**Background**

A restaurant chain with several hundred branches needs a robot that carries food from the kitchen pass to the tables and brings dishes back. Staff load it, it drives itself among guests, and guests take their own plates. Branches have tiled floors, often wet, and no technician on site. The chain leases the robots and sends a travelling fitter.

**Goals**

- Three shelves, 10 kg on each, 30 kg in all. A hand may lean on any shelf edge with 100 N.
- Each shelf takes the chain's 335 × 245 mm trays with dishes 110 mm tall and room for a hand above, open to both sides and one end. Shelves lie between 450 and 1,100 mm above the floor.
- Speed 1 m/s; 11 hours on a charge.
- A screen that can face either the table or the person loading, and stays put under a 15 N touch at its edge.
- It finds its own way, and stops for people, chair legs and downward steps.

**Constraints**

- Turns on the spot within a 650 mm circle; at most 1,500 mm tall and 60 kg.
- Crosses 8 mm sills fully loaded.
- Stops from 1 m/s within 600 mm, and holds on a 1 in 12 ramp without power, both fully loaded.
- A stop button that works without software.
- Staff can wheel it away when it is switched off or has failed.
- Half a litre spilled on top of the base stays out of the electronics.
- The fitter changes the battery in 15 minutes with hand tools.
- 1,000 a year, at a production cost of about €4,000.

The maker has halls for assembly, painting, welding and machining. Its regular suppliers cover castings, pressings, rubber and plastic parts, sheet work, printed parts, sections, circuit boards, drives and sensors.

## Design

**Turning in a narrow aisle**

The 650 mm circle settles the running gear. With driven wheels at the rear, 160 mm behind the middle, the front corners of a base this size would sweep 845 mm. So the two driven wheels stand at mid-length, 380 mm apart, with four casters near the corners. The bumper skirt is 518 × 494 mm, and its corners sweep 557 mm, or 565 with the skirt pushed in.

Six wheels on a rigid plate would leave a driven wheel hanging over any hollow, so each gets its own swing arm. The coil spring gives 61 N at 123 mm from the pivot and the tyre stands at 90 mm: 61 × 123 / 90 = 83 N, plus about 32 N of wheel and arm, makes 115 N on each tyre. A 3 mm lip changes that by 13 N. The pivot is ahead of the axle and 70 mm above the floor, so 70/90 = 0.78 of the driving push is added to the tyre's load. Braking takes the same share off.

I assume 52 kg empty, so 82 kg loaded. A 1 in 12 ramp takes 67 N and rolling about 16 N: 83 N × 0.07 m / 2 = 2.9 N m a wheel. The hardest moment is a sill. I estimate 205 N for a 10 mm one, which is 205 × 0.07 / 2 = 7.2 N m. A geared motor would do it, but adds a reducer, a coupling and wheel bearings on each side. I take 5.5 inch hub servos instead, direct drive, 5 N m rated and 10 peak. 1 m/s is only 136 rpm on a 140 mm tyre.

At the sill a tyre carries about 237 N: 157 at the top of its travel and 80 from the push. The two 6002 bearings take that easily. The axle sees 237 N × 25 mm = 5.9 N m at the arm's face, under 40 MPa in a 15 mm axle with flats 12 mm apart.

The arm is milled from 6061 bar, because it needs a bored pivot, an axle slot and a spring face in true relation. Its fork has one section throughout, so it is sawn from an extruded channel and reamed in a jig. Two dowels set it straight under the 6 mm steel base plate.

**Stopping, and being stopped**

Each hub holds a spring-applied 3 N m brake: 2 × 3 / 0.07 = 86 N. One contact of the stop button breaks the enable line. Gate supplies die, the motor relay opens and the brakes close, with no software between. The other contact tells the controller.

A lidar looks out through a slot 190 mm above the floor, over about 230 degrees, and a depth camera looks down from the neck. Small range sensors cover the flanks, the rear and the floor ahead. The skirt is the last resort. It slides 5 mm each way and trips its switches at 2.5 mm; rubber buffers meet it at about 4.3 mm. A longer stroke would need a bigger skirt.

**Plates on one column**

Posts at both flanks would carry the shelves well, but they shut the sides to guests. One column at the front leaves three sides open, and also carries camera and screen. The price is a cantilever.

The column's core is a 40 × 80 mm slotted 6063 extrusion, 704 mm long, with the cables in its duct. Slots let the nuts slide, so reamed holes and two dowels in each arm set the shelf's height and level.

Two bent 5 mm steel arms carry each shelf. The web is weakest beside the column, where a relief interrupts the flange and leaves it 20 × 5 mm, Z = 333 mm³. With 10 kg in the middle and 100 N on the rear rim, the moment is 98 × 0.137 + 100 × 0.36 = 49 N m. Shared by two arms that is 74 MPa, against 235 for S235. The bend at each arm's root lies further forward, where the moment is 56 N m, and is twisted by its half of that. It sees more: as a free strip of 31 × 5 mm, about 120 MPa of shear, or 208 equivalent. A 5 mm aluminium carrier spreads the load under a moulded PC-ABS dish with a silicone mat.

Shelf rims at 484, 704 and 924 mm leave 177 mm between a mat and the arms above it. Over the top shelf the neck starts to lean back 177 mm above the mat too. With the rims 51 mm higher that would be 126 mm, which takes a 110 mm dish but leaves no room for a hand above it. The mat is 346 mm long behind the column, so the 335 mm tray fits lengthwise. Its round corners clear the tray's foot as I drew it, 300 × 210 mm.

**A screen for two readers**

A motor would turn the head, but people only turn it now and then, and it would cost a drive and an encoder. The head therefore flips by hand through 85 degrees on two friction hinges. Disc springs press each with 450 N. Four sliding acetal faces at 8.8 mm mean radius, with friction 0.18, give 450 × 4 × 0.18 × 0.0088 = 2.85 N m. The head's own weight takes about 0.5, so a finger 110 mm out needs about 20 N to move it. One 6 mm pin in arc slots makes both end stops.

**Covers, sheet and bought parts**

At 1,000 a year moulds pay for the covers. Thermoformed shells need cheaper tools, but their bosses, ledges and seam lips would have to be glued in by hand. So the shells are injection moulded in PC-ABS, 3 mm thick, with at least 1 degree of draft on their main walls, split across the middle and drawn forward and rearward. Slides form the ports in the flanks. The skirt is TPE moulded over an ABS carrier, and the lidar slot's liner is diffusing PC.

Frames, the battery tray and most brackets are laser-cut and bent steel, mostly 2 mm, which needs no tools of its own. Pins, sleeves and seats are turned.

The deck on top of the base is an unbroken basin, screwed from below into blind bosses, with a raised plinth round the column.

I buy motors, casters, sensors, computer, screen and a 25.2 V, 30 Ah pack. The pack lies low at the rear. The power and control boards and the computer sit on a rack above it that slides in from behind.

Most looms in the base are tied to the sheet metal beside them. The column loom ends in a plug at the neck, so the head comes off without unthreading it. The neck loom makes a loop inside the barrel, where the head turns.

**Building and opening it**

Running gear, casters and skirt go on while the bare plate is easy to turn over. Then come battery tray, lidar, side frames and rack, and after them the top plate with its column. Deck, shelf arms, neck and head follow, then column covers and shelves. The battery goes in near the end, before the shells, by the way it is changed: hatch and rear shell off, battery and rear light plugs out, one cable tie cut, two strap screws, and it slides out rearward.

**Check against the brief**

- Shelf loads: 74 MPa in the arms' webs with the hand on the rear rim. On a side rim the nearer arm takes more than its half, so that case, the bends at the roots and the sag are to be worked out and tested.
- Trays: 335 mm fits in 346; the corners are to be tried with the chain's own tray. Access: met, with three sides open. Shelf heights: met, with rims at 484 to 924 mm. Dishes: met, with 177 mm above each mat, which leaves 64 mm for a hand over a 110 mm dish on a 3 mm tray floor.
- Speed: met, with 2.9 N m on the ramp against 5 rated, and 41 W at 136 rpm against 150.
- 11 hours: to be tested. 756 Wh / 11 h allows 69 W, and the electronics and brake coils take at least 45.
- Screen: faces both ways; about 20 N by calculation, friction to be tested.
- Finding its way and stopping for obstacles: to be tested. The step sensors see the floor 550 mm ahead of the front casters, and a stop at 1.2 m/s² takes 420, so a safe speed for wet tiles must be worked out.
- Turning circle: met as drawn, 565 mm of 650. The wider stance could take 565 + 2 × 42 = 649, but that leaves 1 mm for tolerances, so its final size is to be worked out. Height: met, 1,321 mm of 1,500 with the head turned back. Mass: 52 kg estimated without the bigger base, to be weighed.
- 8 mm sills: the arms have 10 mm of travel; grip to be tested, wet as well as dry, as my 10 mm estimate needs a friction of 0.53.
- Stopping: 86 N / 82 kg = 1.05 m/s² from the brakes alone, so 0.48 m of the 0.6 on the level, plus the brakes' delay. It also needs a friction of 0.53, so wet tiles must be tested; if they grip too little, the wheel springs must be stiffer. Down a 1 in 12 ramp only 86 + 16 − 67 = 35 N slows it, which takes 1.2 m, so it must drive slower there.
- Ramp: the brakes hold 86 N against 67, but the tyres need a friction of 0.38, which a wet ramp has yet to show.
- Stop button: met, as its own contact breaks the enable line.
- Wheeling away: met with charge in the pack, by a release switch under the charge door. Missed with a dead pack: the brakes lift only once the charger is plugged in. The release switch needs a small battery of its own, which nothing else can drain; its size and upkeep are to be worked out.
- Spill: met for what lands in the basin, which holds about 0.13 m² × 9.5 mm = 1.2 litres. What runs down the column crosses a 0.4 mm seam at its foot; to be tested.
- Battery change: six screws; time to be tested.
- Cost: not costed; the parts must be priced against €4,000 before release. Hand-turned head, direct drive, moulded covers and untooled sheet parts serve it.

One weak spot can't stay. A tall robot on a small base tips at about 60 N pushed forward at the head, and two casters lift at about half that. A guest or a child can push that hard, so the casters must stand further out, and the skirt, shell, base plate and rear step sensors with them, for which the circle leaves (650 − 565) / 2 = 42 mm all round, before tolerances. With the front casters touching the floor 190 mm ahead of the middle instead of 148, that gives only about 60 × 190 / 148 = 77 N, so tipping tests in every direction must show whether it also needs ballast, which would lengthen the stop and must share with the bigger base the 60 − 52 = 8 kg that the mass limit leaves.

The skirt's short stroke protects only at creeping speed; above that the sensors must do the work. So the controller must slow the robot to a creep while anyone is within its stopping distance, and stop it when the lidar or the computer falls silent. How fast a creep the skirt still makes safe is to be tested.

Not yet in the model that follows:

- Wider stance, battery for the brake release: these hold up its release.

design.py (build123d, millimetres) builds the pieces and their assembly, and ends with product, the parts list, where each made piece names the folder of its shop programs. Its other words: bodies: what moves as one, the first standing still; joins: how the copies of a body hold; joints: a tree, each at 0 in the pose drawn; stops: copies that meet at the end of a range; followers: pushed along until they touch; rolls: how it runs on the floor; springs: their two ends; order: each copy with the way it comes from, and how far; show: about six seconds of the product at work; along: threaded on before the wire is fixed; bends: pressed aside as the other moves; carries: the load of its use; yearly: how many are made in a year; spec: the ratings, loads, sizes and flows of such a product; drives: what moves each axis; tools: tool points with their payload; harnesses: wires and cables with their ends, holds and runs, cut to length. Part 1 of 4:

FILE: design.py
"""Shelf-type serving robot: two braked hub motors, each on its own sprung arm, four casters, three shelves on one column, a tilting screen head."""
import math
from functools import cache

from build123d import *


# ---------------------------------------------------------------- sizes
SIDES = (1, -1)
CORNERS = ((1, 1), (1, -1), (-1, 1), (-1, -1))
FORE, AFT, LEFT, RIGHT, UP, DOWN = (1, 0, 0), (-1, 0, 0), (0, 1, 0), (0, -1, 0), (0, 0, 1), (0, 0, -1)
CUT, KEEP = Mode.SUBTRACT, Mode.INTERSECT
CLEAR = {3: 3.4, 4: 4.5, 5: 5.5, 6: 6.6, 8: 9}  # ISO 273 clearance holes
WALL, SHELL_WALL, SEAM, DRAFT = 2.5, 3, 0.4, 1
PILOT, BOSS = 2.3, 6  # for 2.9 tapping screws
CLINCH = {3: 4.2, 4: 5.4, 5: 6.4}  # holes for self-clinching nuts and standoffs
BEAD = 0.25  # how far the beads of a rubber plug are squeezed

# Base shell. Rows: height, rear, front, half width, corner radius.
BASE_ROWS = ((71, -250, 250, 241, 166), (198, -253, 253, 245, 168), (324, -234, 235, 215, 147), (357, -232, 233, 210, 144))
BOW = 7  # how far the four flanks of an oval bow out
SHELL_FOOT, SHELL_TOP, DECK_TOP, DECK_FLOOR = BASE_ROWS[0][0], BASE_ROWS[-1][0], 364, 352
LOW_FIXING, HIGH_FIXING = (198, 152, 118), (170, 150, 342)  # seats of the shell screws
CAP_D, CAP_SLANT, CAP_X = 18, 30, 221
HATCH_HALF, HATCH_FOOT, OPENING_FOOT, OPENING_TOP = 168, 220, 233, 332
HATCH_PEGS, LEDGE_STEP, HATCH_NOTCH = ((-235, 65, 227), (-205, 152, 230)), (122, 246), (6, 4)  # the pegs' tips; y and z; width and height
SWITCH_AT = (-226, 0, 312)
DOOR_HALF, DOOR_FOOT, DOOR_TOP, DOOR_T, DOOR_LEDGE = 44, 240, 298, 1.6, 4  # the charge door
DOOR_STRAP, DOOR_STUDS, STUD_D = 14, ((-25, 292), (25, 292)), 3
BAR_HALF, BAR_FOOT, BAR_TOP = 75, 169, 196
SLOT_Z, SLOT_HALF, SLOT_END_X, SLOT_BACK_X, SLOT_BACK_HALF, LINER_HALF, SLOT_DRAFT = 190, 13, 40, 121, 85, 238, 0.6
BAND_INSET, BAND_FOOT, BAND_END_X, STRIP_W, STRIP_T = 12, 164, 66, 8, 2  # the rib under the slot's lower lip, and its light strip
SIDE_PORT, CORNER_PORT, HIGH_PORT, EYE_PORT = (-22, 122), (114, 122), (-22, 302), (149, 250)  # x and z of the sensor ports
AIR_PORTS, FLANK_PORT, REAR_PORT_Z = ((185, 250), (150, 220)), (-22, 228), 120
SEAM_NOTCH = (12, 3)  # length and height, at the foot of each side seam
DECK_SCREWS = ((30, 160), (30, -160), (-90, 168), (-90, -168))
DECK_FEET = (*DECK_SCREWS, (150, 115), (150, -115), (-160, 80), (-160, -80), (30, 0))

# Bumper skirt
SKIRT_FOOT, SKIRT_TOP, SKIRT_REACH, SKIRT_HALF, CARRIER_Z = 32, 70, 257, 245, 35
BUMP, PLUNGER_GAP, PLUNGER_TRAVEL = 5, 1.5, 6  # a switch trips halfway through the stroke
GUIDE_X, BUMPER_Y, BUMPER_Z, BUMPER_WEB, STRIKER_X, BUMPER_T, BUMPER_SCREW_X = 88, 203, 56, 102, 126, 5, 84  # each bracket bears 450 N
# Once its switches have tripped, the skirt lands on two rubber buffers at either end, which lead the blow into the base plate.
END_STOP_X, END_STOP_HALF, END_SCREW_X, END_BUFFER_Y, END_BUFFER = 231, 52, 208, 36, (25, 15)

# Running gear. Each arm swings on a pivot of its own, so each tyre follows the floor by itself.
WHEEL_D, WHEEL_Y, AXLE_D, AXLE_FLATS = 140, 190, 15, 12
AXLE_Z = WHEEL_D / 2
ARM_Y, ARM_W, ARM_R, ARM_HUMP, ARM_UNDER = 152, 26, 13, 22, -5
PIVOT_X = 90  # ahead of the axle and level with it: 0.78 of a tyre's push is added to its load, and 0.78 of its braking is taken off
PIVOT_D, BUSH_D, BUSH_L, CROSS_PIN_D = 16, 18, 12, 6
FORK_L, FORK_R, FORK_LEG, FORK_BRIDGE, FORK_GAP = 36, 14, 14, 10, ARM_W + 2.4
FORK_SCREW_X, FORK_THREAD, FORK_DOWELS = 15, 16, (-7, 15)
TAIL_X, BUFFER_X, SPRING_X, CLAMP_PITCH, CLAMP_T, CLAMP_THREAD = -70, -60, -33, 30, 8, 14
SWING, TAIL_TOP, STOP_Z, STOP_SCREW_X = 6.4, 4, 43, -95
GUARD_TOP, GUARD_HALF, GUARD_SCREWS = 162, 74, ((86, 141), (86, 177))
SEAT_D, SEAT_T, SPIGOT_D, SEAT_H = 24, 2, 17, 8
# 61 N from each spring puts 115 N on its tyre, and leaves 280 N of the empty robot on the casters; 3 mm of unevenness changes it by 13 N.
# At full load a 10 mm sill asks 205 N: 7.2 N m from each motor for a moment, and a friction of 0.53, as the push presses the tyres down.
# All casters stay down to 3.6 m/s2 of braking empty and 2.7 loaded, about twice what the tyres can give. The drivers ramp at 0.5 m/s2, brake at 1.2 at most, and reverse at 0.3 m/s.
SPRING = dict(wire=2, outer=22, active_coils=9, free_length=100, fitted_length=GUARD_TOP - 2 - AXLE_Z - ARM_R - 2 * SEAT_T)
BUMPER_SPRING = dict(wire=1, outer=14.8, active_coils=4, free_length=32, fitted_length=STRIKER_X - BUMPER_WEB)  # it fits over the corners of the switch's nut
FRONT_CASTER, REAR_CASTER = (168, 105, 0), (-157, 126, 45)  # x, y and the plate's turn: as far out as they swivel inside the skirt
CASTER_D, TRAIL, CASTER_PITCH = 75, 20, 46
CASTER_BAY = 62  # the room round each swivel in the skirt carrier's floor

# Frame
PLATE_Z, PLATE_T, TOP_Z, TOP_T = 96, 6, 322, 4
PLATE_TOP, TOP_FACE = PLATE_Z + PLATE_T, TOP_Z + TOP_T
FRAME_Y, RAIL_Z, FLANGE_Y, FRAME_SCREWS, FRAME_TOP_X = 80, 236, 93, (-122, -80, 70), 45
BULKHEAD_X, BULKHEAD_SCREWS, LINER_BOSS_Y = 102, ((88, 184), (88, 238)), 66
POST_X, POST_Y = -128, 155
BATTERY, BATTERY_REAR, BATTERY_Z = (190, 144, 125), -202, PLATE_TOP + 2  # it slides out rearward under the rack, once the rear shell and its strap are off
BATTERY_FRONT, BATTERY_TOP = BATTERY_REAR + BATTERY[0], BATTERY_Z + BATTERY[2]
TRAY_HALF, TRAY_SCREW, STRAP_SCREW, BATTERY_LIP = 66, (2, 55), (-223, 58), 20
LIDAR_X, LIDAR_Z, LIDAR_PITCH, LIDAR_FOOT_Y = 168, 128, 50, 52
RACK_TOP, RACK_REAR, RACK_SCREW_X, PANEL_X = RAIL_Z + 2, -189, -183, -228
SOCKET_AT = (PANEL_X, 20, 262)  # its mouth lies just under the charge door, so a plug's grip stays outside
RELEASE_AT, RELEASE_PITCH = (PANEL_X + 2, -28, SOCKET_AT[2]), 26  # the brake release, beside the socket and under the same door
COMPUTER_AT, COMPUTER, COMPUTER_PITCH = (-92, 72), (110, 110, 42), (90, 122)
CABLE_HOLE = 30
SHELL_RISE, ANGLE_RISE, ANGLE_SCREWS, SENSOR_PITCH = 16, 20, ((-15, 7), (-15, -7)), 19
EYE_REACH = 17  # it brings a range sensor close enough to its slit for its whole cone to pass
STEP_X, STEP_Z, STEP_DIP = 205, 288, 30  # two range sensors watch the floor 550 ahead of the front casters; a stop from 1 m/s takes 420
CLIFF_AT = (-213, 86)  # they look down 76 behind the rear casters; a stop from 0.3 m/s takes 38
LAMP_X, LAMP_Z, LAMP_STANDOFF, SENSOR_STANDOFF = BATTERY_REAR - 2, 182, 20, 30

# Boards: length, width, and the inset of their corner holes
BOARD_T, STANDOFF, BOARD_INSET = 1.6, 10, 4.5
POWER_BOARD, CONTROL_BOARD, DRIVER_BOARD, DISPLAY_BOARD, LIGHT_BOARD = (100, 140), (70, 86), (110, 66), (100, 48), (90, 18)
POWER_AT, CONTROL_AT, DRIVER_AT, DISPLAY_AT = (-35, -67), (-135, -92), (-10, 192), (27, 64, 42)

# Column. Rows: height, x of the rear crease, depth ahead of it.
COLUMN_ROWS = ((DECK_TOP, 161, 66.5), (1097, 152, 50))
COLUMN_HALF, COLUMN_BOW, COLUMN_R, PARTING, NECK_FOOT = 62, 13, 16, 3, 910.5
BEND_R, BEND, NECK_HALF = 22, 52, 56
COLUMN_SCREWS, NECK_SCREWS = ((47, 477), (47, 697), (47, 898)), ((47, 917), (30, 1108))  # y and z
SPINE_X, SPINE_D, SPINE_W, SPINE_TOP, SPINE_PORT, SLOT_PITCH, SLOT_DEPTH = 179, 40, 80, 1030, 24, 40, 10
SPINE_BACK = SPINE_X - SPINE_D / 2
FOOT_BOLTS, FOOT_Y, FOOT_NUT_Z, CHEEK_NUT_Z = (125, 205), 65, 372, 1002
DOWEL_X, DOWEL_ZS, DOWEL_D, DOWEL_DEPTH = SPINE_X - 13.5, (981, 1023), 4, 8  # they locate the neck's cheeks on the spine
HOOD_TIP, HOOD_HALF, CAMERA_DIP = (228, 1031), 49, 53
DISC_D, DISC_Z = 82, 1024
GRILLE_HALF, GRILLE_FOOT, GRILLE_PITCH, GRILLE_SLOTS = 42, 1130, 6, 5

# Shelves
SHELF_TOPS, SHELF_T, SHELF_DISH, SHELF_SEAT, COLLAR = (484, 704, 924), 17, 6, 11, 5
SHELF_OVAL = (-232, 217, 200, 162)  # rear, front, half width, corner radius
SHELF_CREASE, CARRIER_T, SHELF_ARM_T, SHELF_ARM_Y, SHELF_ROOT = 159, 5, 5, 31, 47
SHELF_ARM_SCREWS, SHELF_ARM_SCREW_Y, ROOT_DROP, ROOT_PITCH = (105, -5), 12, 34.5, 20
ROOT_DOWEL_Y, ROOT_DOWEL_DROPS, ROOT_DOWEL_L = 6.5, (24, 54), 8  # pressed into each arm, they set its height and level on the spine
DOWEL_FIT, DOWEL_SLIP = DOWEL_D - 0.01, DOWEL_D + 0.05
CARRIER_WINDOWS, CARRIER_WINDOW_D = ((-156, 54), (-88, 124), (8, 130), (103, 114)), 80  # out near the rim, where the plate bends least

# Barrel and head. The head's own frame lies on the pivot: X down the screen, Z out of it.
PIVOT, BARREL_D, BARREL_HALF, KNUCKLE_HALF, COLLAR_DEPTH = (84, 0, 1191), 54, 67, 37.5, 12
HEAD_TILT, HEAD_RANGE = 37, 85
HEAD_L, HEAD_W, HEAD_R, HEAD_MID, HEAD_BACK, HEAD_SEAM, HEAD_FACE = 196, 244, 46, 12, 31, 42, 73
HEAD_SCREWS, HEAD_JOIN, WINDOW = ((-68, 72), (-68, -72), (92, 72), (92, -72)), 56, (50, 9, 57)
HEAD_CAMERA_X, HEAD_CAMERA_PITCH = -77, 42
FLARE_FOOT, FLARE_TOP = 22, 31  # how far the blend between barrel and head reaches behind the pivot
YOKE_Y, YOKE_Z, YOKE_LEG, YOKE_SCREWS = 34, 44, 22, ((-22, 20), (-22, -20), (37, 20), (37, -20))
STOP_PIN, STOP_PIN_D, STOP_PIN_FIT, STOP_PIN_SLIP, STOP_PIN_L = (-4.5, 15.5), 6, 5.98, 6.1, 90
CHEEK_Y, EAR_SCREWS, BRIDGE_SCREWS, SPEAKER_S = SPINE_W / 2, ((38, 10), (38, -10)), ((56, 2), (70, 2), (84, 2)), 60
CHEEK_R, SLEEVE_D, SLEEVE_FLATS, NOSE_FLATS, NOSE_L, FRICTION_T, THRUST_T = 23, 12, 10, 8, 2.5, 3, 2
# Four disc springs in series at each pivot: 6.4 free, 5 fitted, 2.8 flat. Their 450 N on four acetal faces hold the head with 2.8 N m.
DISCS, DISC_SPRING, DISC_FITTED = 4, (12.2, 25, 0.7), 1.25  # bore, outside and thickness of DIN 2093 C 25
SLEEVE_Y = YOKE_Y - FRICTION_T - THRUST_T - DISCS * DISC_FITTED
SLEEVE_L = CHEEK_Y - SLEEVE_Y

HEAD = Pos(PIVOT) * Rot(0, HEAD_TILT, 0)
NECK = Pos(PIVOT) * Rot(0, 90 - BEND, 0)  # X down the slanted neck, Z out of its front
CAMERA = Pos(HOOD_TIP[0], 0, HOOD_TIP[1]) * Rot(0, CAMERA_DIP, 0) * Pos(0, 0, -14)  # X along the view, from the hood's face


# ---------------------------------------------------------------- features
def at(point, way=UP, x=None):
    """A place whose Z points along way."""
    return Location(Plane(origin=point, z_dir=way, x_dir=x or (LEFT if abs(way[0]) > 0.9 else FORE)))


def side_view(y):
    """A sketch plane with X forward and Y up, which extrudes toward -Y."""
    return Plane.XZ.offset(-y)


def between(rows, z):
    """The row at z, on the straight line between its neighbours."""
    k = max(0, min(len(rows) - 2, sum(row[0] <= z for row in rows) - 1))
    a, b = rows[k], rows[k + 1]
    return [p + (q - p) * (z - a[0]) / (b[0] - a[0]) for p, q in zip(a[1:], b[1:])]


def grid(length, width, x=0, y=0):
    return [(x + a * length / 2, y + b * width / 2) for a, b in CORNERS]


def board_holes(size, x=0, y=0):
    if size == LIGHT_BOARD:
        return [(x + a * (size[0] / 2 - BOARD_INSET), y) for a in SIDES]
    return grid(size[0] - 2 * BOARD_INSET, size[1] - 2 * BOARD_INSET, x, y)


def slab(x0, x1, y0, y1, z0, z1):
    return Solid.make_box(abs(x1 - x0), abs(y1 - y0), abs(z1 - z0), Plane((min(x0, x1), min(y0, y1), min(z0, z1))))


def rod(point, way, d, length, draft=0):
    """A round bar, d across at point, that widens by the draft angle along way."""
    plane = Plane(at(point, way))
    if draft:
        return Solid.make_cone(d / 2, d / 2 + length * math.tan(math.radians(draft)), length, plane)
    return Solid.make_cylinder(d / 2, length, plane)


def outline(*corners):
    """A sketch from corners (x, y) or (x, y, radius)."""
    runs = []
    for before, corner, after in zip(corners[-1:] + corners[:-1], corners, corners[1:] + corners[:1]):
        p = Vector(corner[:2])
        if len(corner) < 3:
            runs.append((p, None, p))
            continue
        a, b = (Vector(before[:2]) - p).normalized(), (Vector(after[:2]) - p).normalized()
        half = math.acos(a.dot(b)) / 2
        reach = corner[2] / math.tan(half)
        runs.append((p + a * reach, p + (a + b).normalized() * corner[2] * (1 / math.sin(half) - 1), p + b * reach))
    edges = []
    for (start, middle, end), following in zip(runs, runs[1:] + runs[:1]):
        if middle is not None:
            edges.append(Edge.make_three_point_arc(start, middle, end))
        if (following[0] - end).length > 1e-6:
            edges.append(Edge.make_line(end, following[0]))
    face = Face(Wire(edges))
    return face if face.normal_at().Z > 0 else -face


def oblong(x0, x1, y0, y1, r):
    return outline((x0, y0, r), (x1, y0, r), (x1, y1, r), (x0, y1, r))


def folded(t, *line):
    """The section of a sheet bent square along its middle line, with an inner radius of one thickness."""
    points = [Vector(p) for p in line]
    ways = [(b - a).normalized() for a, b in zip(points, points[1:])]
    normals = [Vector(-w.Y, w.X) * (t / 2) for w in ways]
    faces = []
    for side in SIDES:
        corners = [tuple(points[0] + normals[0] * side)[:2]]
        for k in range(1, len(ways)):
            inner = ways[k - 1].cross(ways[k]).Z * side > 0
            corners.append((*tuple(points[k] + (normals[k - 1] + normals[k]) * side)[:2], t if inner else 2 * t))
        faces.append(corners + [tuple(points[-1] + normals[-1] * side)[:2]])
    return outline(*faces[0], *faces[1][::-1])


def pad(plane, sketch, amount, mode=Mode.ADD):
    extrude(plane * sketch, amount, dir=plane.z_dir, mode=mode)


def holes(points, way, d, depth, draft=0):
    add([rod(point, way, d, depth, draft) for point in points], mode=CUT)


def pilots(points, way, depth):
    """Cored holes for tapping screws."""
    holes(points, way, PILOT + 0.1, depth, -0.6)


def turned(*profile):
    """Revolves corners (radius, z) about Z."""
    revolve(Plane.XZ * outline(*profile), Axis.Z)


def ruled(*sections):
    return Solid.make_loft([s.outer_wire() if isinstance(s, Face) else s for s in sections], ruled=True)


def oval(rear, front, half, corner, inset=0, z=0, ridge=0):
    """The robot's plan: four bowed flanks and four corner arcs, all tangent; a ridge drafts the sides away from x = 0."""
    middle = Vector((rear + front) / 2, 0, z)
    cx, cy, r = (front - rear) / 2 - BOW - corner, half - BOW - corner, corner - inset
    start, end = 2 * math.atan(BOW / cy), math.pi / 2 - 2 * math.atan(BOW / cx) + math.radians(ridge)

    def spot(a, b, angle):
        return middle + Vector(a * (cx + r * math.cos(angle)), b * (cy + r * math.sin(angle)))

    tip, flank, mid = Vector(cx + r + BOW, 0), Vector(0, cy + r + BOW), math.pi / 4
    points = [spot(1, -1, start), middle + tip, spot(1, 1, start), spot(1, 1, mid), spot(1, 1, end), middle + flank,
              spot(-1, 1, end), spot(-1, 1, mid), spot(-1, 1, start), middle - tip, spot(-1, -1, start), spot(-1, -1, mid),
              spot(-1, -1, end), middle - flank, spot(1, -1, end), spot(1, -1, mid), spot(1, -1, start)]
    arcs = [Edge.make_three_point_arc(*points[k:k + 3]) for k in range(0, 16, 2)]
    for k in (6, 2) if ridge else ():
        crest = Vector(0, points[2 * k + 1].Y, z)
        before, after = (Edge.make_tangent_arc(arcs[k] @ u, (arcs[k] % u) * (1 - 2 * u), crest) for u in (0, 1))
        arcs[k:k + 1] = before, Edge.make_three_point_arc(crest, after @ 0.5, after @ 0)
    return Wire(arcs)


def oval_body(plan, *steps):
    """A solid on one plan, through steps (inset, z)."""
    return ruled(*(oval(*plan, inset, z) for inset, z in steps))


# ---------------------------------------------------------------- base covers
FOOT_PLAN, DECK_PLAN = BASE_ROWS[0][1:], BASE_ROWS[-1][1:]
SKIRT_PLAN = (-SKIRT_REACH, SKIRT_REACH, SKIRT_HALF, FOOT_PLAN[3])  # it leads the shell all round, and at both ends by more than its stroke


@cache
def base_body(inset=0, past=0):
    heights = (SHELL_FOOT - past, BASE_ROWS[1][0], BASE_ROWS[2][0], SHELL_TOP + past)
    return ruled(*(oval(*between(BASE_ROWS, z), inset, z, DRAFT) for z in heights))


def rear_window(half, foot, top, r, grow=0, r_top=None, draft=DRAFT):
    """A window through the rear wall, which widens outward for draft."""
    def section(x):
        g = grow + (-x - 240) * math.tan(math.radians(draft))
        low, high = r + g, (r_top or r) + g
        return Plane.YZ.offset(x) * outline((-half - g, foot - g, low), (half + g, foot - g, low), (half + g, top + g, high), (-half - g, top + g, high))
    return ruled(section(-130), section(-270))


def hatch_field(grow=0):
    return rear_window(HATCH_HALF, HATCH_FOOT, SHELL_TOP + 30, 14, grow)


def door_field(grow=0, draft=DRAFT):
    return rear_window(DOOR_HALF, DOOR_FOOT, DOOR_TOP, 8, grow, draft=draft)


def door_mouth(grow=0, draft=DRAFT):
    """The opening under the door, which stops short of the door's strap."""
    return rear_window(DOOR_HALF, DOOR_FOOT, DOOR_TOP - DOOR_STRAP, 8, grow - DOOR_LEDGE, draft=draft)


def seam_notch(grow=0):
    length, height = SEAM_NOTCH
    return Solid.extrude(side_view(300) * oblong(-length - grow, 20, SHELL_FOOT - 10, SHELL_FOOT + height + grow, 2), (0, -600, 0))


def bar_field(grow=0, draft=-DRAFT):
    return rear_window(BAR_HALF, BAR_FOOT, BAR_TOP, 14, grow, 5, draft)


def slot_body(grow=0):
    """The lidar slot: round at the back, swept rearward on both sides, opening forward for draft."""
    slope, reach = math.radians(SLOT_DRAFT), 262
    sweep = (SLOT_BACK_X - SLOT_END_X) / (BASE_ROWS[1][3] - SLOT_BACK_HALF)

    def section(y):
        x, r = SLOT_BACK_X - max(0, abs(y) - SLOT_BACK_HALF) * sweep + SLOT_HALF, SLOT_HALF + grow
        root = [Vector(x - r * math.sin(slope), y, SLOT_Z + s * r * math.cos(slope)) for s in SIDES]
        mouth = [Vector(reach, y, p.Z + s * (reach - p.X) * math.tan(slope)) for p, s in zip(root, SIDES)]
        return Wire([Edge.make_three_point_arc(root[0], (x - r, y, SLOT_Z), root[1]), Edge.make_line(root[1], mouth[1]),
                     Edge.make_line(mouth[1], mouth[0]), Edge.make_line(mouth[0], root[0])])
    return ruled(*(section(y) for y in (-reach, -SLOT_BACK_HALF, SLOT_BACK_HALF, reach)))


def screw_wells(end, seat, bore, grow=0):
    """The outside of the pair of wells in which shell screws sit."""
    return [rod((end * (seat[0] - grow), s * seat[1], seat[2]), (end, 0, 0), bore + 4 + 2 * grow, 50, 0.6) for s in SIDES]


def sink_screw_wells(end, seat, bore):
    add([well & base_body(1, 1) for well in screw_wells(end, seat, bore)])
    holes([(end * (seat[0] + WALL), s * seat[1], seat[2]) for s in SIDES], (end, 0, 0), bore, 60, 0.6)
    holes([(end * seat[0], s * seat[1], seat[2]) for s in SIDES], (end, 0, 0), CLEAR[4], WALL)


def side_ports(end, side):
    """The sensor and air ports in one flank of the front or the rear shell."""
    rounds = [(CORNER_PORT, 11), *((port, 6) for port in AIR_PORTS)] if end > 0 else [(SIDE_PORT, 9), (HIGH_PORT, 8), (FLANK_PORT, 3)]
    ports = [rod((x, side * 165, z), (0, side, 0), d - 1, 140, 0.6) for (x, z), d in rounds]
    if end > 0:
        x, z = EYE_PORT
        ports.append(ruled(*(side_view(side * y) * oblong(x - 9 - r, x + 9 + r, z - r, z + r, r - 0.5) for y, r in ((165, 3), (305, 4.5)))))
    return ports


def step_port(side):
    """The window through which a range sensor looks down at the floor ahead."""
    y, z = side * (FRAME_Y + 2 + ANGLE_RISE), STEP_Z - 24 * math.tan(math.radians(STEP_DIP))
    return ruled(*(Plane.YZ.offset(x) * oblong(y - r, y + r, z - r - 3, z + r + 3, r - 0.5) for x, r in ((STEP_X, 5.5), (STEP_X + 60, 6.5))))


def make_front_shell():
    with BuildPart() as shell:
        add(base_body())
        add(base_body(SHELL_WALL, 2), mode=CUT)
        add(slab(SEAM / 2, 300, -300, 300, 0, 400), mode=KEEP)
        add(base_body(1.4, 1) & slab(-5, 3, -300, 300, 0, 400), mode=CUT)  # rebate for the rear shell's lip
        sink_screw_wells(1, LOW_FIXING, CAP_D)
        sink_screw_wells(1, HIGH_FIXING, 9)
        add(slot_body(SHELL_WALL + 0.3), mode=CUT)
        add([port for s in SIDES for port in side_ports(1, s)], mode=CUT)
        add([step_port(s) for s in SIDES], mode=CUT)
    return shell.part


def lip_bevel():
    """What is taken off the inside of the rear shell's lip, for draft."""
    def section(x, inset):
        side = [(between(BASE_ROWS, z)[2] - inset, z) for z in (SHELL_FOOT - 3, BASE_ROWS[1][0], BASE_ROWS[2][0], SHELL_TOP + 3)]
        return Plane.YZ.offset(x) * outline(*side, *((-y, z) for y, z in reversed(side)))
    return ruled(section(-20, SHELL_WALL + 1.1), section(3, SHELL_WALL - 0.5))


def make_rear_shell():
    with BuildPart() as shell:
        add(base_body())
        add(base_body(SHELL_WALL, 2) - (hatch_field(WALL) - base_body(SHELL_WALL + 0.2 + WALL, 4)), mode=CUT)
        add(slab(2.6, 300, -300, 300, 0, 400), mode=CUT)
        add(slab(-SEAM / 2, 5, -300, 300, 0, 400) - base_body(1.6, 1), mode=CUT)  # leaves the lip
        add(lip_bevel(), mode=CUT)
        add(hatch_field() - base_body(SHELL_WALL + 0.2, 3), mode=CUT)  # leaves the hatch's ledge
        add(rear_window(HATCH_HALF - 6, LEDGE_STEP[1], OPENING_TOP, 10), mode=CUT)
        add(rear_window(LEDGE_STEP[0], OPENING_FOOT, OPENING_TOP - 20, 10), mode=CUT)
        add(seam_notch(), mode=CUT)
        holes([(-160, s * HIGH_FIXING[1], HIGH_FIXING[2]) for s in SIDES], AFT, 13.2, 60, 0.6)
        holes([(x + 5, s * y, z) for x, y, z in HATCH_PEGS for s in SIDES], AFT, 4.3, 30)
        add(rear_window(HATCH_NOTCH[0] / 2, HATCH_FOOT - HATCH_NOTCH[1], HATCH_FOOT + 5, 2.5) - base_body(1.5, 1), mode=CUT)  # to prise the hatch off
        holes([(-240, 0, REAR_PORT_Z)], AFT, 8, 30, 0.6)
        sink_screw_wells(-1, LOW_FIXING, CAP_D)
        add(bar_field(draft=DRAFT), mode=CUT)
        add([port for s in SIDES for port in side_ports(-1, s)], mode=CUT)
    return shell.part


def make_hatch():
    with BuildPart() as hatch:
        add(base_body())
        add(base_body(SHELL_WALL + 0.1, 2), mode=CUT)
        add(rear_window(HATCH_HALF, HATCH_FOOT, SHELL_TOP + 30, 14, -0.6), mode=KEEP)
        sink_screw_wells(-1, HIGH_FIXING, 9)
        add([rod((x, s * y, z), AFT, 3.7, 30, DRAFT) & base_body(1, 1) for x, y, z in HATCH_PEGS for s in SIDES])
        pad(Plane.YZ.offset(-250), oblong(-13, 13, SWITCH_AT[2] - 10, SWITCH_AT[2] + 10, 2), 30, CUT)
        add([door_field() - base_body(DOOR_T + 0.05, 1), door_mouth()], mode=CUT)
        holes([(-230, y, z) for y, z in DOOR_STUDS], AFT, STUD_D + 0.1, 30)
    return hatch.part


def make_charge_door():
    """A rubber lid over the charge socket and the brake release, flush in the hatch and held by a bead. It hangs by its upper edge, where two barbed studs pass through the hatch."""
    def layer(field, outside, inside):
        return (field & base_body(outside, 1)) - base_body(inside, 2)

    with BuildPart() as door:
        add([layer(door_mouth(-0.1), 1, 6), layer(door_mouth(2 * BEAD), SHELL_WALL + 0.15, SHELL_WALL + 1.3)])
        add(door_mouth(-2, -DRAFT), mode=CUT)
        add(layer(door_field(-0.3), 0, DOOR_T))
        for y, z in DOOR_STUDS:
            behind = between(BASE_ROWS, z)[0] + SHELL_WALL + 2
            add(rod((behind, y, z), AFT, STUD_D, SHELL_WALL))
            add(Solid.make_cone(STUD_D / 2 + 0.8, 1, 3.5, Plane(at((behind, y, z), FORE))))
        pad(Plane.YZ.offset(-250), Pos(DOOR_HALF / 2, DOOR_FOOT) * oblong(-7, 7, -3, 3, 2), 20, CUT)  # for a fingernail
    return door.part


CAP_FACE = Plane.XY.rotated((0, CAP_SLANT, 0))


def make_screw_cap():
    """A hollow rubber plug with two beads, whose slanted face lies flush in the shell."""
    depth, slope = 12, math.tan(math.radians(0.6))

    def wall(z, grow=-0.05):
        return CAP_D / 2 + (CAP_X + z - LOW_FIXING[0] - WALL) * slope + grow, z

    beads = [corner for z in (-10, -7.5) for corner in (wall(z - 1.2), wall(z - 0.4, BEAD), wall(z, BEAD), wall(z + 0.4))]
    with BuildPart() as cap:
        turned((0, -depth), wall(-depth, -0.4), *beads, wall(depth), (0, depth))
        split(bisect_by=CAP_FACE, keep=Keep.BOTTOM)
        add(rod((0, 0, -depth), UP, CAP_D - 5, 2 * depth, -DRAFT).split(CAP_FACE.offset(-2.4), Keep.BOTTOM), mode=CUT)
        pad(Plane.XY.offset(-3), oblong(-2.5, 2.5, -CAP_D, 1.3 - CAP_D / 2, 0.5), 6, CUT)  # pry notch
    return cap.part


def make_light_bar():
    with BuildPart() as bar:
        add((bar_field(0.05) & base_body(-0.3)) - base_body(SHELL_WALL + 1, 1))
        add((bar_field(1.5, 0) & base_body(SHELL_WALL + 0.05)) - base_body(SHELL_WALL + 2, 1))
        add((slab(-270, -200, -BAR_HALF - 12, BAR_HALF + 12, BAR_FOOT + 3, BAR_TOP - 1) & base_body(SHELL_WALL + 0.05)) - base_body(SHELL_WALL + 2, 1))
        add(bar_field(-2.2) & base_body(1.7, 1), mode=CUT)
    return bar.part


def lidar_opening():
    return rod((LIDAR_X, 0, SLOT_Z - 5), DOWN, 58, 80, DRAFT)


def band_body(inset=0, past=0, lean=0.1):
    """All that lies inside the outer face of the light strip's rib, or so far in from it."""
    return oval_body(BASE_ROWS[1][1:], (BAND_INSET + inset + lean, BAND_FOOT - past), (BAND_INSET + inset - lean, SLOT_Z - SLOT_HALF - 1.8 + past))


def make_slot_liner():
    tips = [(BULKHEAD_X, s * LINER_BOSS_Y, SLOT_Z) for s in SIDES]
    with BuildPart() as liner:
        add(slot_body(SHELL_WALL))
        add(base_body(-0.5) & slab(0, 300, -LINER_HALF, LINER_HALF, 0, 400), mode=KEEP)  # the shell slides on past its ends
        add([rod(tip, FORE, BOSS, SLOT_BACK_X - BULKHEAD_X, DRAFT) for tip in tips])
        add((band_body() - band_body(1.5, 1, -0.1)) & slab(BAND_END_X, 300, -300, 300, 0, 400))
        add(slot_body(), mode=CUT)
        add(lidar_opening(), mode=CUT)
        pilots(tips, FORE, SLOT_BACK_X - BULKHEAD_X - WALL)
    return liner.part


def deck_room(grow=0):
    """The hollow under the deck's rim."""
    groove = oval_body(DECK_PLAN, (WALL - 0.5 - grow, DECK_FLOOR - 8), (WALL + 0.2 - grow, DECK_TOP - WALL + grow))
    return groove - oval_body(DECK_PLAN, (20 + grow, DECK_FLOOR - WALL + grow), (19.6 + grow, DECK_FLOOR + 1.5 + grow), (2.8 + grow, DECK_TOP - 1 + grow))


def plinth(low, high):
    """The column's footprint through the deck, with an inset at each end."""
    crease, depth = COLUMN_ROWS[0][1:]
    return ruled(*(Pos(crease, 0, z) * column_section(depth, inset) for z, inset in ((DECK_FLOOR - 4, low), (DECK_TOP + 2, high))))


def make_deck_surround():
    """An unbroken basin that keeps spills out of the base; it is screwed from below."""
    with BuildPart() as deck:
        add(oval_body(DECK_PLAN, (0, SHELL_TOP + SEAM), (0.2, DECK_TOP - 2), (0.8, DECK_TOP - 0.6), (2.2, DECK_TOP)))
        add(oval_body(DECK_PLAN, (10, DECK_FLOOR - 4), (10, DECK_TOP - 3)))
        add(oval_body(DECK_PLAN, (22.2, DECK_FLOOR), (22, DECK_FLOOR + 3), (4.2, DECK_TOP + 1)) - plinth(-0.2, 0), mode=CUT)
        add(deck_room(), mode=CUT)
        add(plinth(WALL - 0.2, WALL), mode=CUT)
        add([rod((x, y, TOP_FACE), UP, 8, DECK_FLOOR - TOP_FACE - 1, 0.6) for x, y in DECK_FEET])
        holes([(x, y, TOP_FACE) for x, y in DECK_FEET], UP, 3.4, DECK_FLOOR - TOP_FACE - WALL, -0.6)
    return deck.part


def make_deck_tray():
    with BuildPart() as tray:
        add(oval_body(DECK_PLAN, (22.6, DECK_FLOOR), (22.6, DECK_FLOOR + WALL)))
        collar = column_notch(COLUMN_ROWS[0][1], (2.8, DECK_FLOOR + 1), (2.6, DECK_TOP))
        add(collar & oval_body(DECK_PLAN, (23, DECK_FLOOR), (23.5, DECK_TOP + 1)))
        add(column_notch(COLUMN_ROWS[0][1], (0.5, DECK_FLOOR - 1), (0.7, DECK_TOP + 1)), mode=CUT)
    return tray.part


def carrier_body(inset=0, top=SKIRT_TOP):
    return oval_body(SKIRT_PLAN, (6.5 + inset / 2, CARRIER_Z + inset), (2 + inset, CARRIER_Z + 6 + inset / 3), (1 + inset, top))


def carrier_openings():
    """The carrier's floor is open between the guides, and in a bay for each caster. The rest keeps both ends stiff, so that a touch reaches the switches."""
    bays = [Solid.extrude(oblong(x - a * (CASTER_BAY + BUMP), a * 400, b * y - CASTER_BAY, b * y + CASTER_BAY, CASTER_BAY - 2), (0, 0, 60))
            for a, (x, y, _) in zip(SIDES, (FRONT_CASTER, REAR_CASTER)) for b in SIDES]
    inside_flange, edge = oval_body(SKIRT_PLAN, (10, CARRIER_Z - 1), (10, CARRIER_Z + 4)), GUIDE_X - 13
    return [inside_flange & room for room in (slab(-edge, edge, -300, 300, 0, 60), *bays)]


def make_skirt_carrier():
    floor, top = CARRIER_Z + 2, BUMPER_Z + 11

    def cradle(a, b, g, z):
        x, y0, y1 = STRIKER_X, BUMPER_Y - 9, BUMPER_Y + 9
        corners = ((x - 7 - g, y0 - 2 - g), (x + 2.4 + g, y0 - 2 - g), (x + 2.4 + g, 240), (x - g, 240), (x - g, y1 + 2 + g), (x - 7 - g, y1 + 2 + g),
                   (x - 7 - g, y1 - g), (x - g, y1 - g), (x - g, y0 + g), (x - 7 - g, y0 + g))
        return Pos(0, 0, z) * outline(*((a * u, b * v) for u, v in corners))

    with BuildPart() as carrier:
        add(carrier_body())
        add(carrier_body(SHELL_WALL, SKIRT_TOP + 1), mode=CUT)
        add(carrier_openings(), mode=CUT)
        for a, b in CORNERS:
            add(ruled(*(cradle(a, b, (BUMPER_Z - z) / 90, z) for z in (floor, top))) & carrier_body(1.5))  # seats a spring and strikes a switch
            with BuildSketch(Plane.XY.offset(CARRIER_Z)), Locations((a * GUIDE_X, b * BUMPER_Y)):
                SlotOverall(8 + 2 * BUMP, 8.4 if b > 0 else 10.4)  # the left pair guides; the right pair takes up shrinkage
            extrude(amount=SHELL_WALL, mode=CUT)
    return carrier.part


def skirt_body():
    return oval_body(SKIRT_PLAN, (7, SKIRT_FOOT), (3.5, SKIRT_FOOT + 1), (0.5, SKIRT_FOOT + 3.5), (-1, SKIRT_FOOT + 8), (-2, SKIRT_TOP))


def make_skirt():
    with BuildPart() as skirt:
        add(skirt_body())
        add(carrier_body(), mode=CUT)
        add(oval_body(SKIRT_PLAN, (8.8, SKIRT_FOOT - 1), (9, CARRIER_Z + 1)), mode=CUT)
    return skirt.part


# ---------------------------------------------------------------- column and neck covers
def column_section(depth, inset=0, half=COLUMN_HALF, bow=COLUMN_BOW, lean=DRAFT):
    """A bowed back, two flat flanks and a round-cornered front; X runs forward from the rear crease."""
    radius, w, r, tilt = (half ** 2 + bow ** 2) / (2 * bow), half - inset, COLUMN_R - inset, math.radians(lean)
    crease = radius - bow - math.sqrt((radius - inset) ** 2 - w ** 2)
    cx = depth - COLUMN_R
    cy = w - (cx - crease) * math.tan(tilt) - r / math.cos(tilt)

    def corner(s):
        return [Vector(cx + r * math.sin(a), s * (cy + r * math.cos(a))) for a in (tilt, math.pi / 4, math.pi / 2)]

    left, right = corner(1), corner(-1)
    return Wire([Edge.make_three_point_arc((crease, w), (inset - bow, 0), (crease, -w)), Edge.make_line((crease, -w), right[0]),
                 Edge.make_three_point_arc(*right), Edge.make_line(right[2], left[2]), Edge.make_three_point_arc(*left[::-1]), Edge.make_line(left[0], (crease, w))])


def column_notch(crease, *steps):
    """The room for the column in a tray, open to the front, through steps (gap, z)."""
    return ruled(*(Pos(crease, 0, z) * column_section(140, -gap, lean=0) for gap, z in steps))


def crease_at(z):
    return between(COLUMN_ROWS, z)[0]


def column_body(foot, top, inset=0):
    return ruled(*(Pos(crease_at(z), 0, z) * column_section(between(COLUMN_ROWS, z)[1], inset) for z in (foot, top)))


def hood_body(inset=0):
    """The camera's hood, a square corner that stands out of the neck."""
    def section(x):
        back = HOOD_TIP[0] - x
        dip = math.radians(CAMERA_DIP)
        top = HOOD_TIP[1] + back * math.tan(dip) - inset / math.cos(dip)
        foot = HOOD_TIP[1] - back / math.tan(dip) + inset / math.sin(dip)
        w = HOOD_HALF - inset + back * math.tan(math.radians(DRAFT))
        return Plane.YZ.offset(x) * outline((-w, foot), (w, foot), (w, top), (-w, top))
    return ruled(section(HOOD_TIP[0] - 32), section(HOOD_TIP[0] - 1 - 1.2 * inset))


@cache
def neck_body(inset=0, past=0):
    """Upright, bend and slanted arm, up to the head's pivot, with the hood."""
    z, crease, depth = COLUMN_ROWS[1]
    knee = Axis((crease - BEND_R, 0, z), RIGHT)
    root = NECK * Pos(0, 0, -21)
    taper = (COLUMN_HALF - NECK_HALF) / (root.position.Z - z)  # the flanks close in with height alone, so that the covers draw along X

    def lean(angle):
        return DRAFT + (math.degrees(taper) + 0.4) * math.sin(math.radians(angle))

    bend = [(Pos(crease, 0, z) * column_section(depth, inset, COLUMN_HALF - taper * BEND_R * math.sin(math.radians(angle)), lean=lean(angle))).rotate(knee, angle)
            for angle in (BEND * k / 4 for k in range(5))]
    tip = root * Rot(0, -90, 0) * column_section(42, inset, NECK_HALF, 4, lean(BEND))
    return column_body(NECK_FOOT - past, z, inset).fuse(Solid.make_loft(bend), ruled(bend[-1], tip), hood_body(inset))


def ahead_of_seam(shift=0):
    """All that lies in front of the seam between the front and the rear covers."""
    z, crease, _ = COLUMN_ROWS[1]
    r, turn = BEND_R + PARTING + shift, math.radians(BEND)
    knee = (crease - BEND_R + r, z + r * math.tan(turn / 2))
    tip = (NECK * Pos(-10, 0, -21 + PARTING + shift)).position
    sketch = outline((crease_at(250) + PARTING + shift, 250), (350, 250), (350, 1300), (tip.X, 1300), (tip.X, tip.Z), (*knee, r))
    return Solid.extrude(side_view(150) * sketch, (0, -300, 0))


def barrel_room(grow=0):
    return rod((PIVOT[0], -160, PIVOT[2]), LEFT, BARREL_D + 2 * (SEAM + grow), 320)


def cover_seats(screws):
    """Where the rear cover's wells meet the front cover's bosses."""
    return [(sum(between(COLUMN_ROWS, z)) - 22, s * y, z) for y, z in screws for s in SIDES]


def cover_wells(screws, grow=0):
    return [rod((x + grow, y, z), AFT, 10 + 2 * grow, 75, 0.6) for x, y, z in cover_seats(screws)]


def spine_ribs(way, heights):
    """Short ribs by which a cover bears on the spine."""
    x = SPINE_X + way * SPINE_D / 2
    return [ruled(*(Plane.YZ.offset(x + way * far) * outline((y - g, z - 7 - g), (y + g, z - 7 - g), (y + g, z + 7 + g), (y - g, z + 7 + g)) for far, g in ((0, 0.6), (40, 1.1))))
            for z in heights for y in (33, -33)]


def front_cover_fixings(screws, skin, ribs):
    add([rod(seat, FORE, BOSS, 30, 0.6) & skin for seat in cover_seats(screws)])
    pilots(cover_seats(screws), FORE, 17)
    add([rib & skin for rib in spine_ribs(1, ribs)])


def rear_cover_fixings(screws, skin, ribs):
    add([well & skin for well in cover_wells(screws)])
    holes([(x - WALL, y, z) for x, y, z in cover_seats(screws)], AFT, 6.4, 75, 0.6)
    holes(cover_seats(screws), AFT, 3.2, WALL)
    add([rib & skin for rib in spine_ribs(-1, ribs)])


COLUMN_SPAN, COLUMN_RIBS = (DECK_TOP + SEAM, NECK_FOOT - SEAM), (420, 509, 729, 829)


def column_room(inset=WALL):
    return column_body(COLUMN_SPAN[0] - 60, COLUMN_SPAN[1] + 60, inset)


def make_column_front():
    with BuildPart() as cover:
        add(column_body(*COLUMN_SPAN))
        add(column_room(), mode=CUT)
        add(ahead_of_seam(0.2), mode=KEEP)
        front_cover_fixings(COLUMN_SCREWS, column_room(1), COLUMN_RIBS)
    return cover.part


def make_column_rear():
    half = SHELF_ARM_Y + SHELF_ARM_T + 0.6
    with BuildPart() as cover:
        add(column_body(*COLUMN_SPAN))
        add(column_room(), mode=CUT)
        add(ahead_of_seam(), mode=CUT)
        rear_cover_fixings(COLUMN_SCREWS, column_room(1), COLUMN_RIBS)
        for top in SHELF_TOPS:  # windows for the shelf arms and the heads of their screws
            pad(Plane.YZ.offset(130), oblong(-half, half, top - SHELF_ROOT - 3, top - 13, 2), 35, CUT)
    return cover.part


def neck_vent(side):
    return ruled(*(NECK * (side_view(side * y) * oblong(32 - g, 94 + g, -13 - g, -9 + g, 1.5 + g)) for y, g in ((48, 0.3), (130, 1.5))))


def make_neck_front():
    window = CAMERA.position
    with BuildPart() as cover:
        add(neck_body())
        add(neck_body(WALL, 2), mode=CUT)
        add(barrel_room(), mode=CUT)
        add(ahead_of_seam(0.2), mode=KEEP)
        front_cover_fixings(NECK_SCREWS, neck_body(1, 1), [985])
        add([neck_vent(s) for s in SIDES], mode=CUT)
        add(ruled(*(Plane.YZ.offset(window.X + far) * oblong(-34 - g, 34 + g, window.Z - 4 - g, window.Z + 4 + g, 2 + g) for far, g in ((-13, 0), (12, 0.5)))), mode=CUT)
    return cover.part


def disc_field(grow=0, draft=0):
    return rod((160, 0, DISC_Z), AFT, DISC_D + 2 * grow, 30, draft)


def make_neck_rear():
    with BuildPart() as cover:
        add(neck_body())
        add(neck_body(WALL, 2), mode=CUT)
        add(barrel_room(), mode=CUT)
        add(slab(0, PIVOT[0] + 1, -80, 80, PIVOT[2] - BARREL_D / 2 - 0.35, 1300), mode=CUT)
        add(ahead_of_seam(), mode=CUT)
        rear_cover_fixings(NECK_SCREWS, neck_body(1, 1), [985])
        add(disc_field(0.1, DRAFT) - column_body(NECK_FOOT, 1090, 0.6), mode=CUT)
        for z in (GRILLE_FOOT + k * GRILLE_PITCH for k in range(GRILLE_SLOTS)):  # speaker grille
            add(ruled(*(Plane.YZ.offset(x) * oblong(-GRILLE_HALF - r, GRILLE_HALF + r, z - r, z + r, r - 0.3) for x, r in ((130, 1), (75, 1.6)))), mode=CUT)
    return cover.part


def make_neck_disc():
    """The round panel on the neck's back, bowed like it."""
    with BuildPart() as disc:
        add(column_body(NECK_FOOT, 1090, -1))
        add(column_body(NECK_FOOT, 1090, 0.55), mode=CUT)
        add(disc_field(), mode=KEEP)
    return disc.part


# ---------------------------------------------------------------- shelves
def shelf_bosses():
    """Under the rim: the middle of each corner, of each flank and of the rear, and both sides of the notch."""
    ring = oval(*SHELF_OVAL, 10)
    spots = [edge.position_at(0.5) for edge in ring.edges()]
    return [(p.X, p.Y) for p in spots if p.X < 200] + [(SHELF_OVAL[1] - 27, s * 80) for s in SIDES]


def shelf_room(grow=0):
    groove = oval_body(SHELF_OVAL, (WALL - grow, -SHELF_T - 1), (WALL + 0.6 - grow, -WALL + grow))
    return groove - oval_body(SHELF_OVAL, (26.5, -SHELF_DISH - WALL + grow), (8, 1 - WALL + grow))


def make_shelf():
    """Its rim lies on z = 0."""
    with BuildPart() as shelf:
        add(oval_body(SHELF_OVAL, (0, -SHELF_T), (0.5, -2), (1.1, -0.6), (2.5, 0)))
        add(shelf_room(), mode=CUT)
        with BuildSketch(Plane.XY.offset(-SHELF_SEAT)):  # ribs that lie on the carrier
            with GridLocations(50, 1, 8, 1):
                Rectangle(1.4, 400)
            with GridLocations(1, 70, 1, 4):
                Rectangle(460, 1.4)
            add(Face(oval(*SHELF_OVAL, 28)), mode=KEEP)
        extrude(amount=SHELF_SEAT - SHELF_DISH - 2)
        add([rod((x, y, -SHELF_SEAT), UP, BOSS, SHELF_SEAT - 2, DRAFT) for x, y in shelf_bosses()])
        add(oval_body(SHELF_OVAL, (27, -SHELF_DISH), (8.5, 1)), mode=CUT)
        collar = column_notch(SHELF_CREASE, (3, -SHELF_SEAT), (3.3, -SHELF_DISH - 1), (3, COLLAR))
        add(collar & oval_body(SHELF_OVAL, (1.5, -SHELF_T), (2, -1.5), (9, COLLAR + 1)))
        add(column_notch(SHELF_CREASE, (0.4, -SHELF_T - 1), (0.8, COLLAR + 1)), mode=CUT)
        holes([(x, y, -SHELF_SEAT) for x, y in shelf_bosses()], UP, PILOT, 8.5)
    return shelf.part


def make_shelf_mat():
    with BuildPart() as mat:
        pad(Plane.XY, Face(oval(*SHELF_OVAL, 27.5)), 1.5)
        add(column_notch(SHELF_CREASE, (4, -1), (4, 3)), mode=CUT)
    return mat.part


def make_shelf_carrier():
    with BuildPart() as carrier:
        with BuildSketch():
            add(Face(oval(*SHELF_OVAL, 3.5)))
            add(Face(Pos(SHELF_CREASE, 0) * column_section(140, -1.5, lean=0)), mode=CUT)
            sketch_holes(CARRIER_WINDOW_D, both(CARRIER_WINDOWS))
            sketch_holes(3.6, shelf_bosses())
            with Locations(*[(x, s * SHELF_ARM_SCREW_Y) for x in SHELF_ARM_SCREWS for s in SIDES]):
                Circle(CLINCH[5] / 2, mode=CUT)
        extrude(amount=CARRIER_T)
    return carrier.part


def make_shelf_arm(side=1):
    """z = 0 is the shelf's rim."""
    t, top, y, tip = SHELF_ARM_T, -SHELF_SEAT - CARRIER_T, SHELF_ARM_Y, -45
    bend, relief = top - 2 * t, top - 2 * t - 1
    with BuildPart() as arm:
        pad(Plane.XY.offset(-SHELF_ROOT), folded(t, (SPINE_BACK - t / 2, 1), (SPINE_BACK - t / 2, y + t / 2), (140, y + t / 2)), SHELF_ROOT + top)
        pad(Plane.YZ.offset(SPINE_BACK - t), outline((1, -40), (1, -62, 3), (y - 6, -62, 3), (y - 6, -40)), t)  # the heel bears on the spine
        pad(side_view(y + t), outline((140, top), (140, -SHELF_ROOT), (110, -SHELF_ROOT), (-20, relief - 9), (tip, relief - 5), (tip, relief), (-20, relief), (-20, bend),
                                      (125, bend), (125, relief), (130, relief), (130, top)), t)
        pad(Plane.YZ.offset(-20), folded(t, (y + t / 2, relief), (y + t / 2, top - t / 2), (3, top - t / 2)), 145)
        holes([(SPINE_BACK, SLOT_PITCH / 2, -ROOT_DROP + s * ROOT_PITCH / 2) for s in SIDES], AFT, CLEAR[6], t)
        holes([(SPINE_BACK, ROOT_DOWEL_Y, -drop) for drop in ROOT_DOWEL_DROPS], AFT, DOWEL_FIT, t)
        with BuildSketch(Plane.XY.offset(top)), Locations(*[(x - 2.5, SHELF_ARM_SCREW_Y) for x in SHELF_ARM_SCREWS]):
            SlotOverall(12, CLEAR[5])  # the shelves follow the column's rake
        extrude(amount=-t, mode=CUT)
        if side < 0:
            mirror(about=Plane.XZ, mode=Mode.REPLACE)
    return arm.part


# ---------------------------------------------------------------- barrel and head
BARREL_R, BARREL_START, EAR_Z = BARREL_D / 2, KNUCKLE_HALF + 0.5, CHEEK_Y + 3


def barrel_notch(half, top):
    return Solid.extrude(Plane.YZ.offset(10) * outline((-half - 0.4, BARREL_START - 1), (half + 0.4, BARREL_START - 1), (half, top), (-half, top)), (40, 0, 0))


def barrel_ribs():
    """Stepped ribs that stand on the cheek and close round its rim."""
    steps = (((CHEEK_R - 3, 0.6, EAR_Z), (CHEEK_R - 3.4, 0.85, BARREL_HALF - 2)), ((CHEEK_R + 0.4, 0.55, EAR_Z - 3), (CHEEK_R + 0.3, 0.6, EAR_Z)))
    return [Rot(0, 0, angle) * ruled(*(Pos(0, 0, z) * outline((r, -w), (BARREL_R - 1.5, -w), (BARREL_R - 1.5, w), (r, w)) for r, w, z in step))
            for step in steps for angle in (90, 180, 270)]

def make_barrel_end(button=False):
    """Z runs outward along the pivot, X down the neck."""
    with BuildPart() as cup:
        turned((BARREL_R, BARREL_START), (BARREL_R - 0.4, BARREL_HALF, 1 if button else 4), (0, BARREL_HALF), (0, BARREL_START))
        pad(Plane.XY.offset(EAR_Z), oblong(15, 44, -15, 15, 3), WALL)
        add(rod((0, 0, BARREL_START), UP, BARREL_D - 2 * WALL, BARREL_HALF - BARREL_START - WALL, -0.8), mode=CUT)
        add([barrel_notch(16.5, EAR_Z), barrel_notch(5, EAR_Z + 9)], mode=CUT)  # for the cheek and the wires
        add(barrel_ribs())
        holes([(s, t, EAR_Z) for s, t in EAR_SCREWS], UP, CLEAR[3], WALL)
        if button:
            holes([(0, 0, BARREL_HALF)], DOWN, 16.2, WALL)  # 16 mm panel hole, IEC 60947-5-1
    return cup.part


def make_stop_collar():
    with BuildPart() as collar:
        turned((8.1, 0), (BARREL_R - 0.5, 0), (BARREL_R, COLLAR_DEPTH, 1), (BARREL_R - WALL, COLLAR_DEPTH, 1), (BARREL_R - 3, 2, 1.5), (8.1, 2))
    return collar.part


def knuckle_ends(half):
    """The knuckle's ends lean in from the seam for draft."""
    return Solid.extrude(Pos(0, 0, -40) * outline((-40, 0.4 - half), (0, -half), (40, 0.4 - half), (40, half - 0.4), (0, half), (-40, half - 0.4)), (0, 0, 140))


def knuckle_body(inset=0, half=KNUCKLE_HALF, top=HEAD_BACK):
    """The middle of the barrel with its short pedestal, which blends into the head at the back."""
    drum = rod((0, -half - 1, 0), LEFT, BARREL_D - 2 * inset, 2 * half + 2).fuse(slab(inset - WALL - YOKE_LEG / 2, YOKE_LEG / 2 + WALL - inset, -half - 1, half + 1, 0, top))
    rim = HEAD_BACK + inset / 2
    flare = outline((1, 0), (1, rim), (0.9 * inset - FLARE_TOP, rim), (inset - FLARE_FOOT, 19 + inset / 3, 9 + inset), (inset - FLARE_FOOT, 0))
    return (drum & knuckle_ends(half)).fuse(Solid.extrude(side_view(50) * flare, (0, -100, 0)) & knuckle_ends(KNUCKLE_HALF - inset))


KNUCKLE_SCREWS = ((0, 15, 4), (0, -15, 4))


def knuckle_wells(grow=0):
    return [rod((0.1 - grow, y, z), FORE, 10 + 2 * grow, 30, 0.6) for _, y, z in KNUCKLE_SCREWS]


def make_knuckle(way=1):
    with BuildPart() as half:
        add(knuckle_body())
        add(knuckle_body(WALL, KNUCKLE_HALF + 2, HEAD_BACK + 1), mode=CUT)
        add(slab(way * 0.1, way * 40, -50, 50, -40, 40), mode=KEEP)
        if way > 0:
            add([well & knuckle_body(1) for well in knuckle_wells()])
            holes([(WALL, y, z) for _, y, z in KNUCKLE_SCREWS], FORE, 6.4, 30, 0.6)
            holes(KNUCKLE_SCREWS, FORE, 3.2, WALL)
            add(ruled(*(Plane.YZ.offset(x) * oblong(-w, w, -40, w + 2, 4) for x, w in ((-1, 7), (30, 7.5)))), mode=CUT)  # cable slot
        else:
            add([rod((-0.1, y, z), AFT, BOSS, 30, 0.6) & knuckle_body(1) for _, y, z in KNUCKLE_SCREWS])
            pilots(KNUCKLE_SCREWS, AFT, 20)
    return half.part


def head_outline(inset, z=0):
    return Pos(HEAD_MID, 0, z) * oblong(inset - HEAD_L / 2, HEAD_L / 2 - inset, inset - HEAD_W / 2, HEAD_W / 2 - inset, HEAD_R - inset)


def head_body(*steps):
    return ruled(*(head_outline(inset, z) for inset, z in steps))


def head_dish(wall=0, past=0):
    """The head's bulging back; with a wall, the room inside it."""
    return head_body((38, HEAD_BACK + wall), (22 + wall / 5, HEAD_BACK + 2 + wall), (10 + wall / 4, HEAD_BACK + 5 + wall),
                     (0.1 + wall, HEAD_SEAM - 2.4 + wall * 0.7), (wall, HEAD_SEAM + past))


def head_wells(grow=0):
    return [rod((x, y, HEAD_JOIN + grow), DOWN, 10 + 2 * grow, 30, 0.6) for x, y in HEAD_SCREWS]


def make_head_back():
    seats = [(x, y, YOKE_Z) for x, y in YOKE_SCREWS] + [(x, y, DISPLAY_AT[2]) for x, y in board_holes(DISPLAY_BOARD, *DISPLAY_AT[:2])]
    with BuildPart() as back:
        add(head_dish())
        add(head_dish(WALL, 1), mode=CUT)
        add([rod(seat, DOWN, BOSS + 0.5, seat[2] - HEAD_BACK - 1.5, DRAFT) for seat in seats])
        for seat in seats:
            pilots([seat], DOWN, seat[2] - HEAD_BACK - 2)
        add([well & head_dish(1, 20) for well in head_wells()])
        holes([(x, y, HEAD_JOIN - WALL) for x, y in HEAD_SCREWS], DOWN, 6.4, 30, 0.6)
        holes([(x, y, HEAD_JOIN) for x, y in HEAD_SCREWS], DOWN, 3.2, WALL)
        pad(Plane.XY.offset(HEAD_BACK), oblong(-YOKE_LEG / 2 - 0.5, YOKE_LEG / 2 + 0.5, -KNUCKLE_HALF, KNUCKLE_HALF, 1), WALL, CUT)
    return back.part


def window_field(grow=0, start=-HEAD_L / 2 + HEAD_MID + 6, reach=60):
    length, height, z = WINDOW
    return ruled(*(Plane.YZ.offset(x) * oblong(-length / 2 - g, length / 2 + g, z - height / 2 - g, z + height / 2 + g, height / 2 - 0.5 + g)
                   for x, g in ((start, grow), (start - reach, grow))))


GLASS_Z = HEAD_FACE - 2
HEAD_CAMERA_SCREWS = tuple((HEAD_CAMERA_X, s * HEAD_CAMERA_PITCH / 2) for s in SIDES)


def bezel_room(grow=0):
    return head_body((WALL - grow, HEAD_SEAM - 1), (WALL + 0.5 - grow, GLASS_Z - WALL + grow))


def make_head_bezel():
    with BuildPart() as bezel:
        add(head_body((0, HEAD_SEAM + 0.2), (0.6, HEAD_FACE - 0.8), (1.3, HEAD_FACE)))
        add(bezel_room(), mode=CUT)
        pad(Plane.XY.offset(GLASS_Z), head_outline(2.8), 3, CUT)
        pad(Plane.XY.offset(GLASS_Z - 4), oblong(HEAD_MID - 66, HEAD_MID + 66, -107, 107, 2), 5, CUT)
        add([rod((x, y, HEAD_JOIN), UP, BOSS, GLASS_Z - HEAD_JOIN - 1, 0.6) for x, y in HEAD_SCREWS + HEAD_CAMERA_SCREWS])
        pilots([(x, y, HEAD_JOIN) for x, y in HEAD_SCREWS + HEAD_CAMERA_SCREWS], UP, 12.5)
        add(window_field(), mode=CUT)
    return bezel.part


def make_head_window():
    length, height, _ = WINDOW
    with BuildPart() as window:
        with BuildSketch():
            RectangleRounded(length - 0.1, height - 0.1, height / 2 - 0.55)
        extrude(amount=2)
    return window.part


def make_head_yoke():
    t, y, half = 3, YOKE_Y + 1.5, YOKE_LEG / 2
    with BuildPart() as yoke:
        pad(Plane.YZ.offset(-half), folded(t, (-y, 0), (-y, YOKE_Z + t / 2), (y, YOKE_Z + t / 2), (y, 0)), YOKE_LEG)
        add([rod((0, s * YOKE_Y, 0), (0, s, 0), YOKE_LEG, t) for s in SIDES])
        pad(Plane.XY.offset(YOKE_Z), oblong(-29, 44, -28, 28, 4), t)
        pad(Plane.XY.offset(YOKE_Z), oblong(-14, 16, -10, 10, 6), t, CUT)  # cable way
        holes([(x, y, YOKE_Z) for x, y in YOKE_SCREWS], UP, CLEAR[3], t)
        holes([(0, -50, 0)], LEFT, SLEEVE_D, 100)
        for way, d in ((LEFT, STOP_PIN_SLIP), (RIGHT, STOP_PIN_FIT)):  # the stop pin slips through one leg and is pressed into the other
            holes([(STOP_PIN[0], 0, STOP_PIN[1])], way, d, 50)
    return yoke.part


def in_side_view(place, *points):
    return [((place * Pos(p[0], 0, p[1])).position.X, (place * Pos(p[0], 0, p[1])).position.Z, *p[2:]) for p in points]


CAMERA_SCREWS = ((-8, 0), (-15.5, 0))
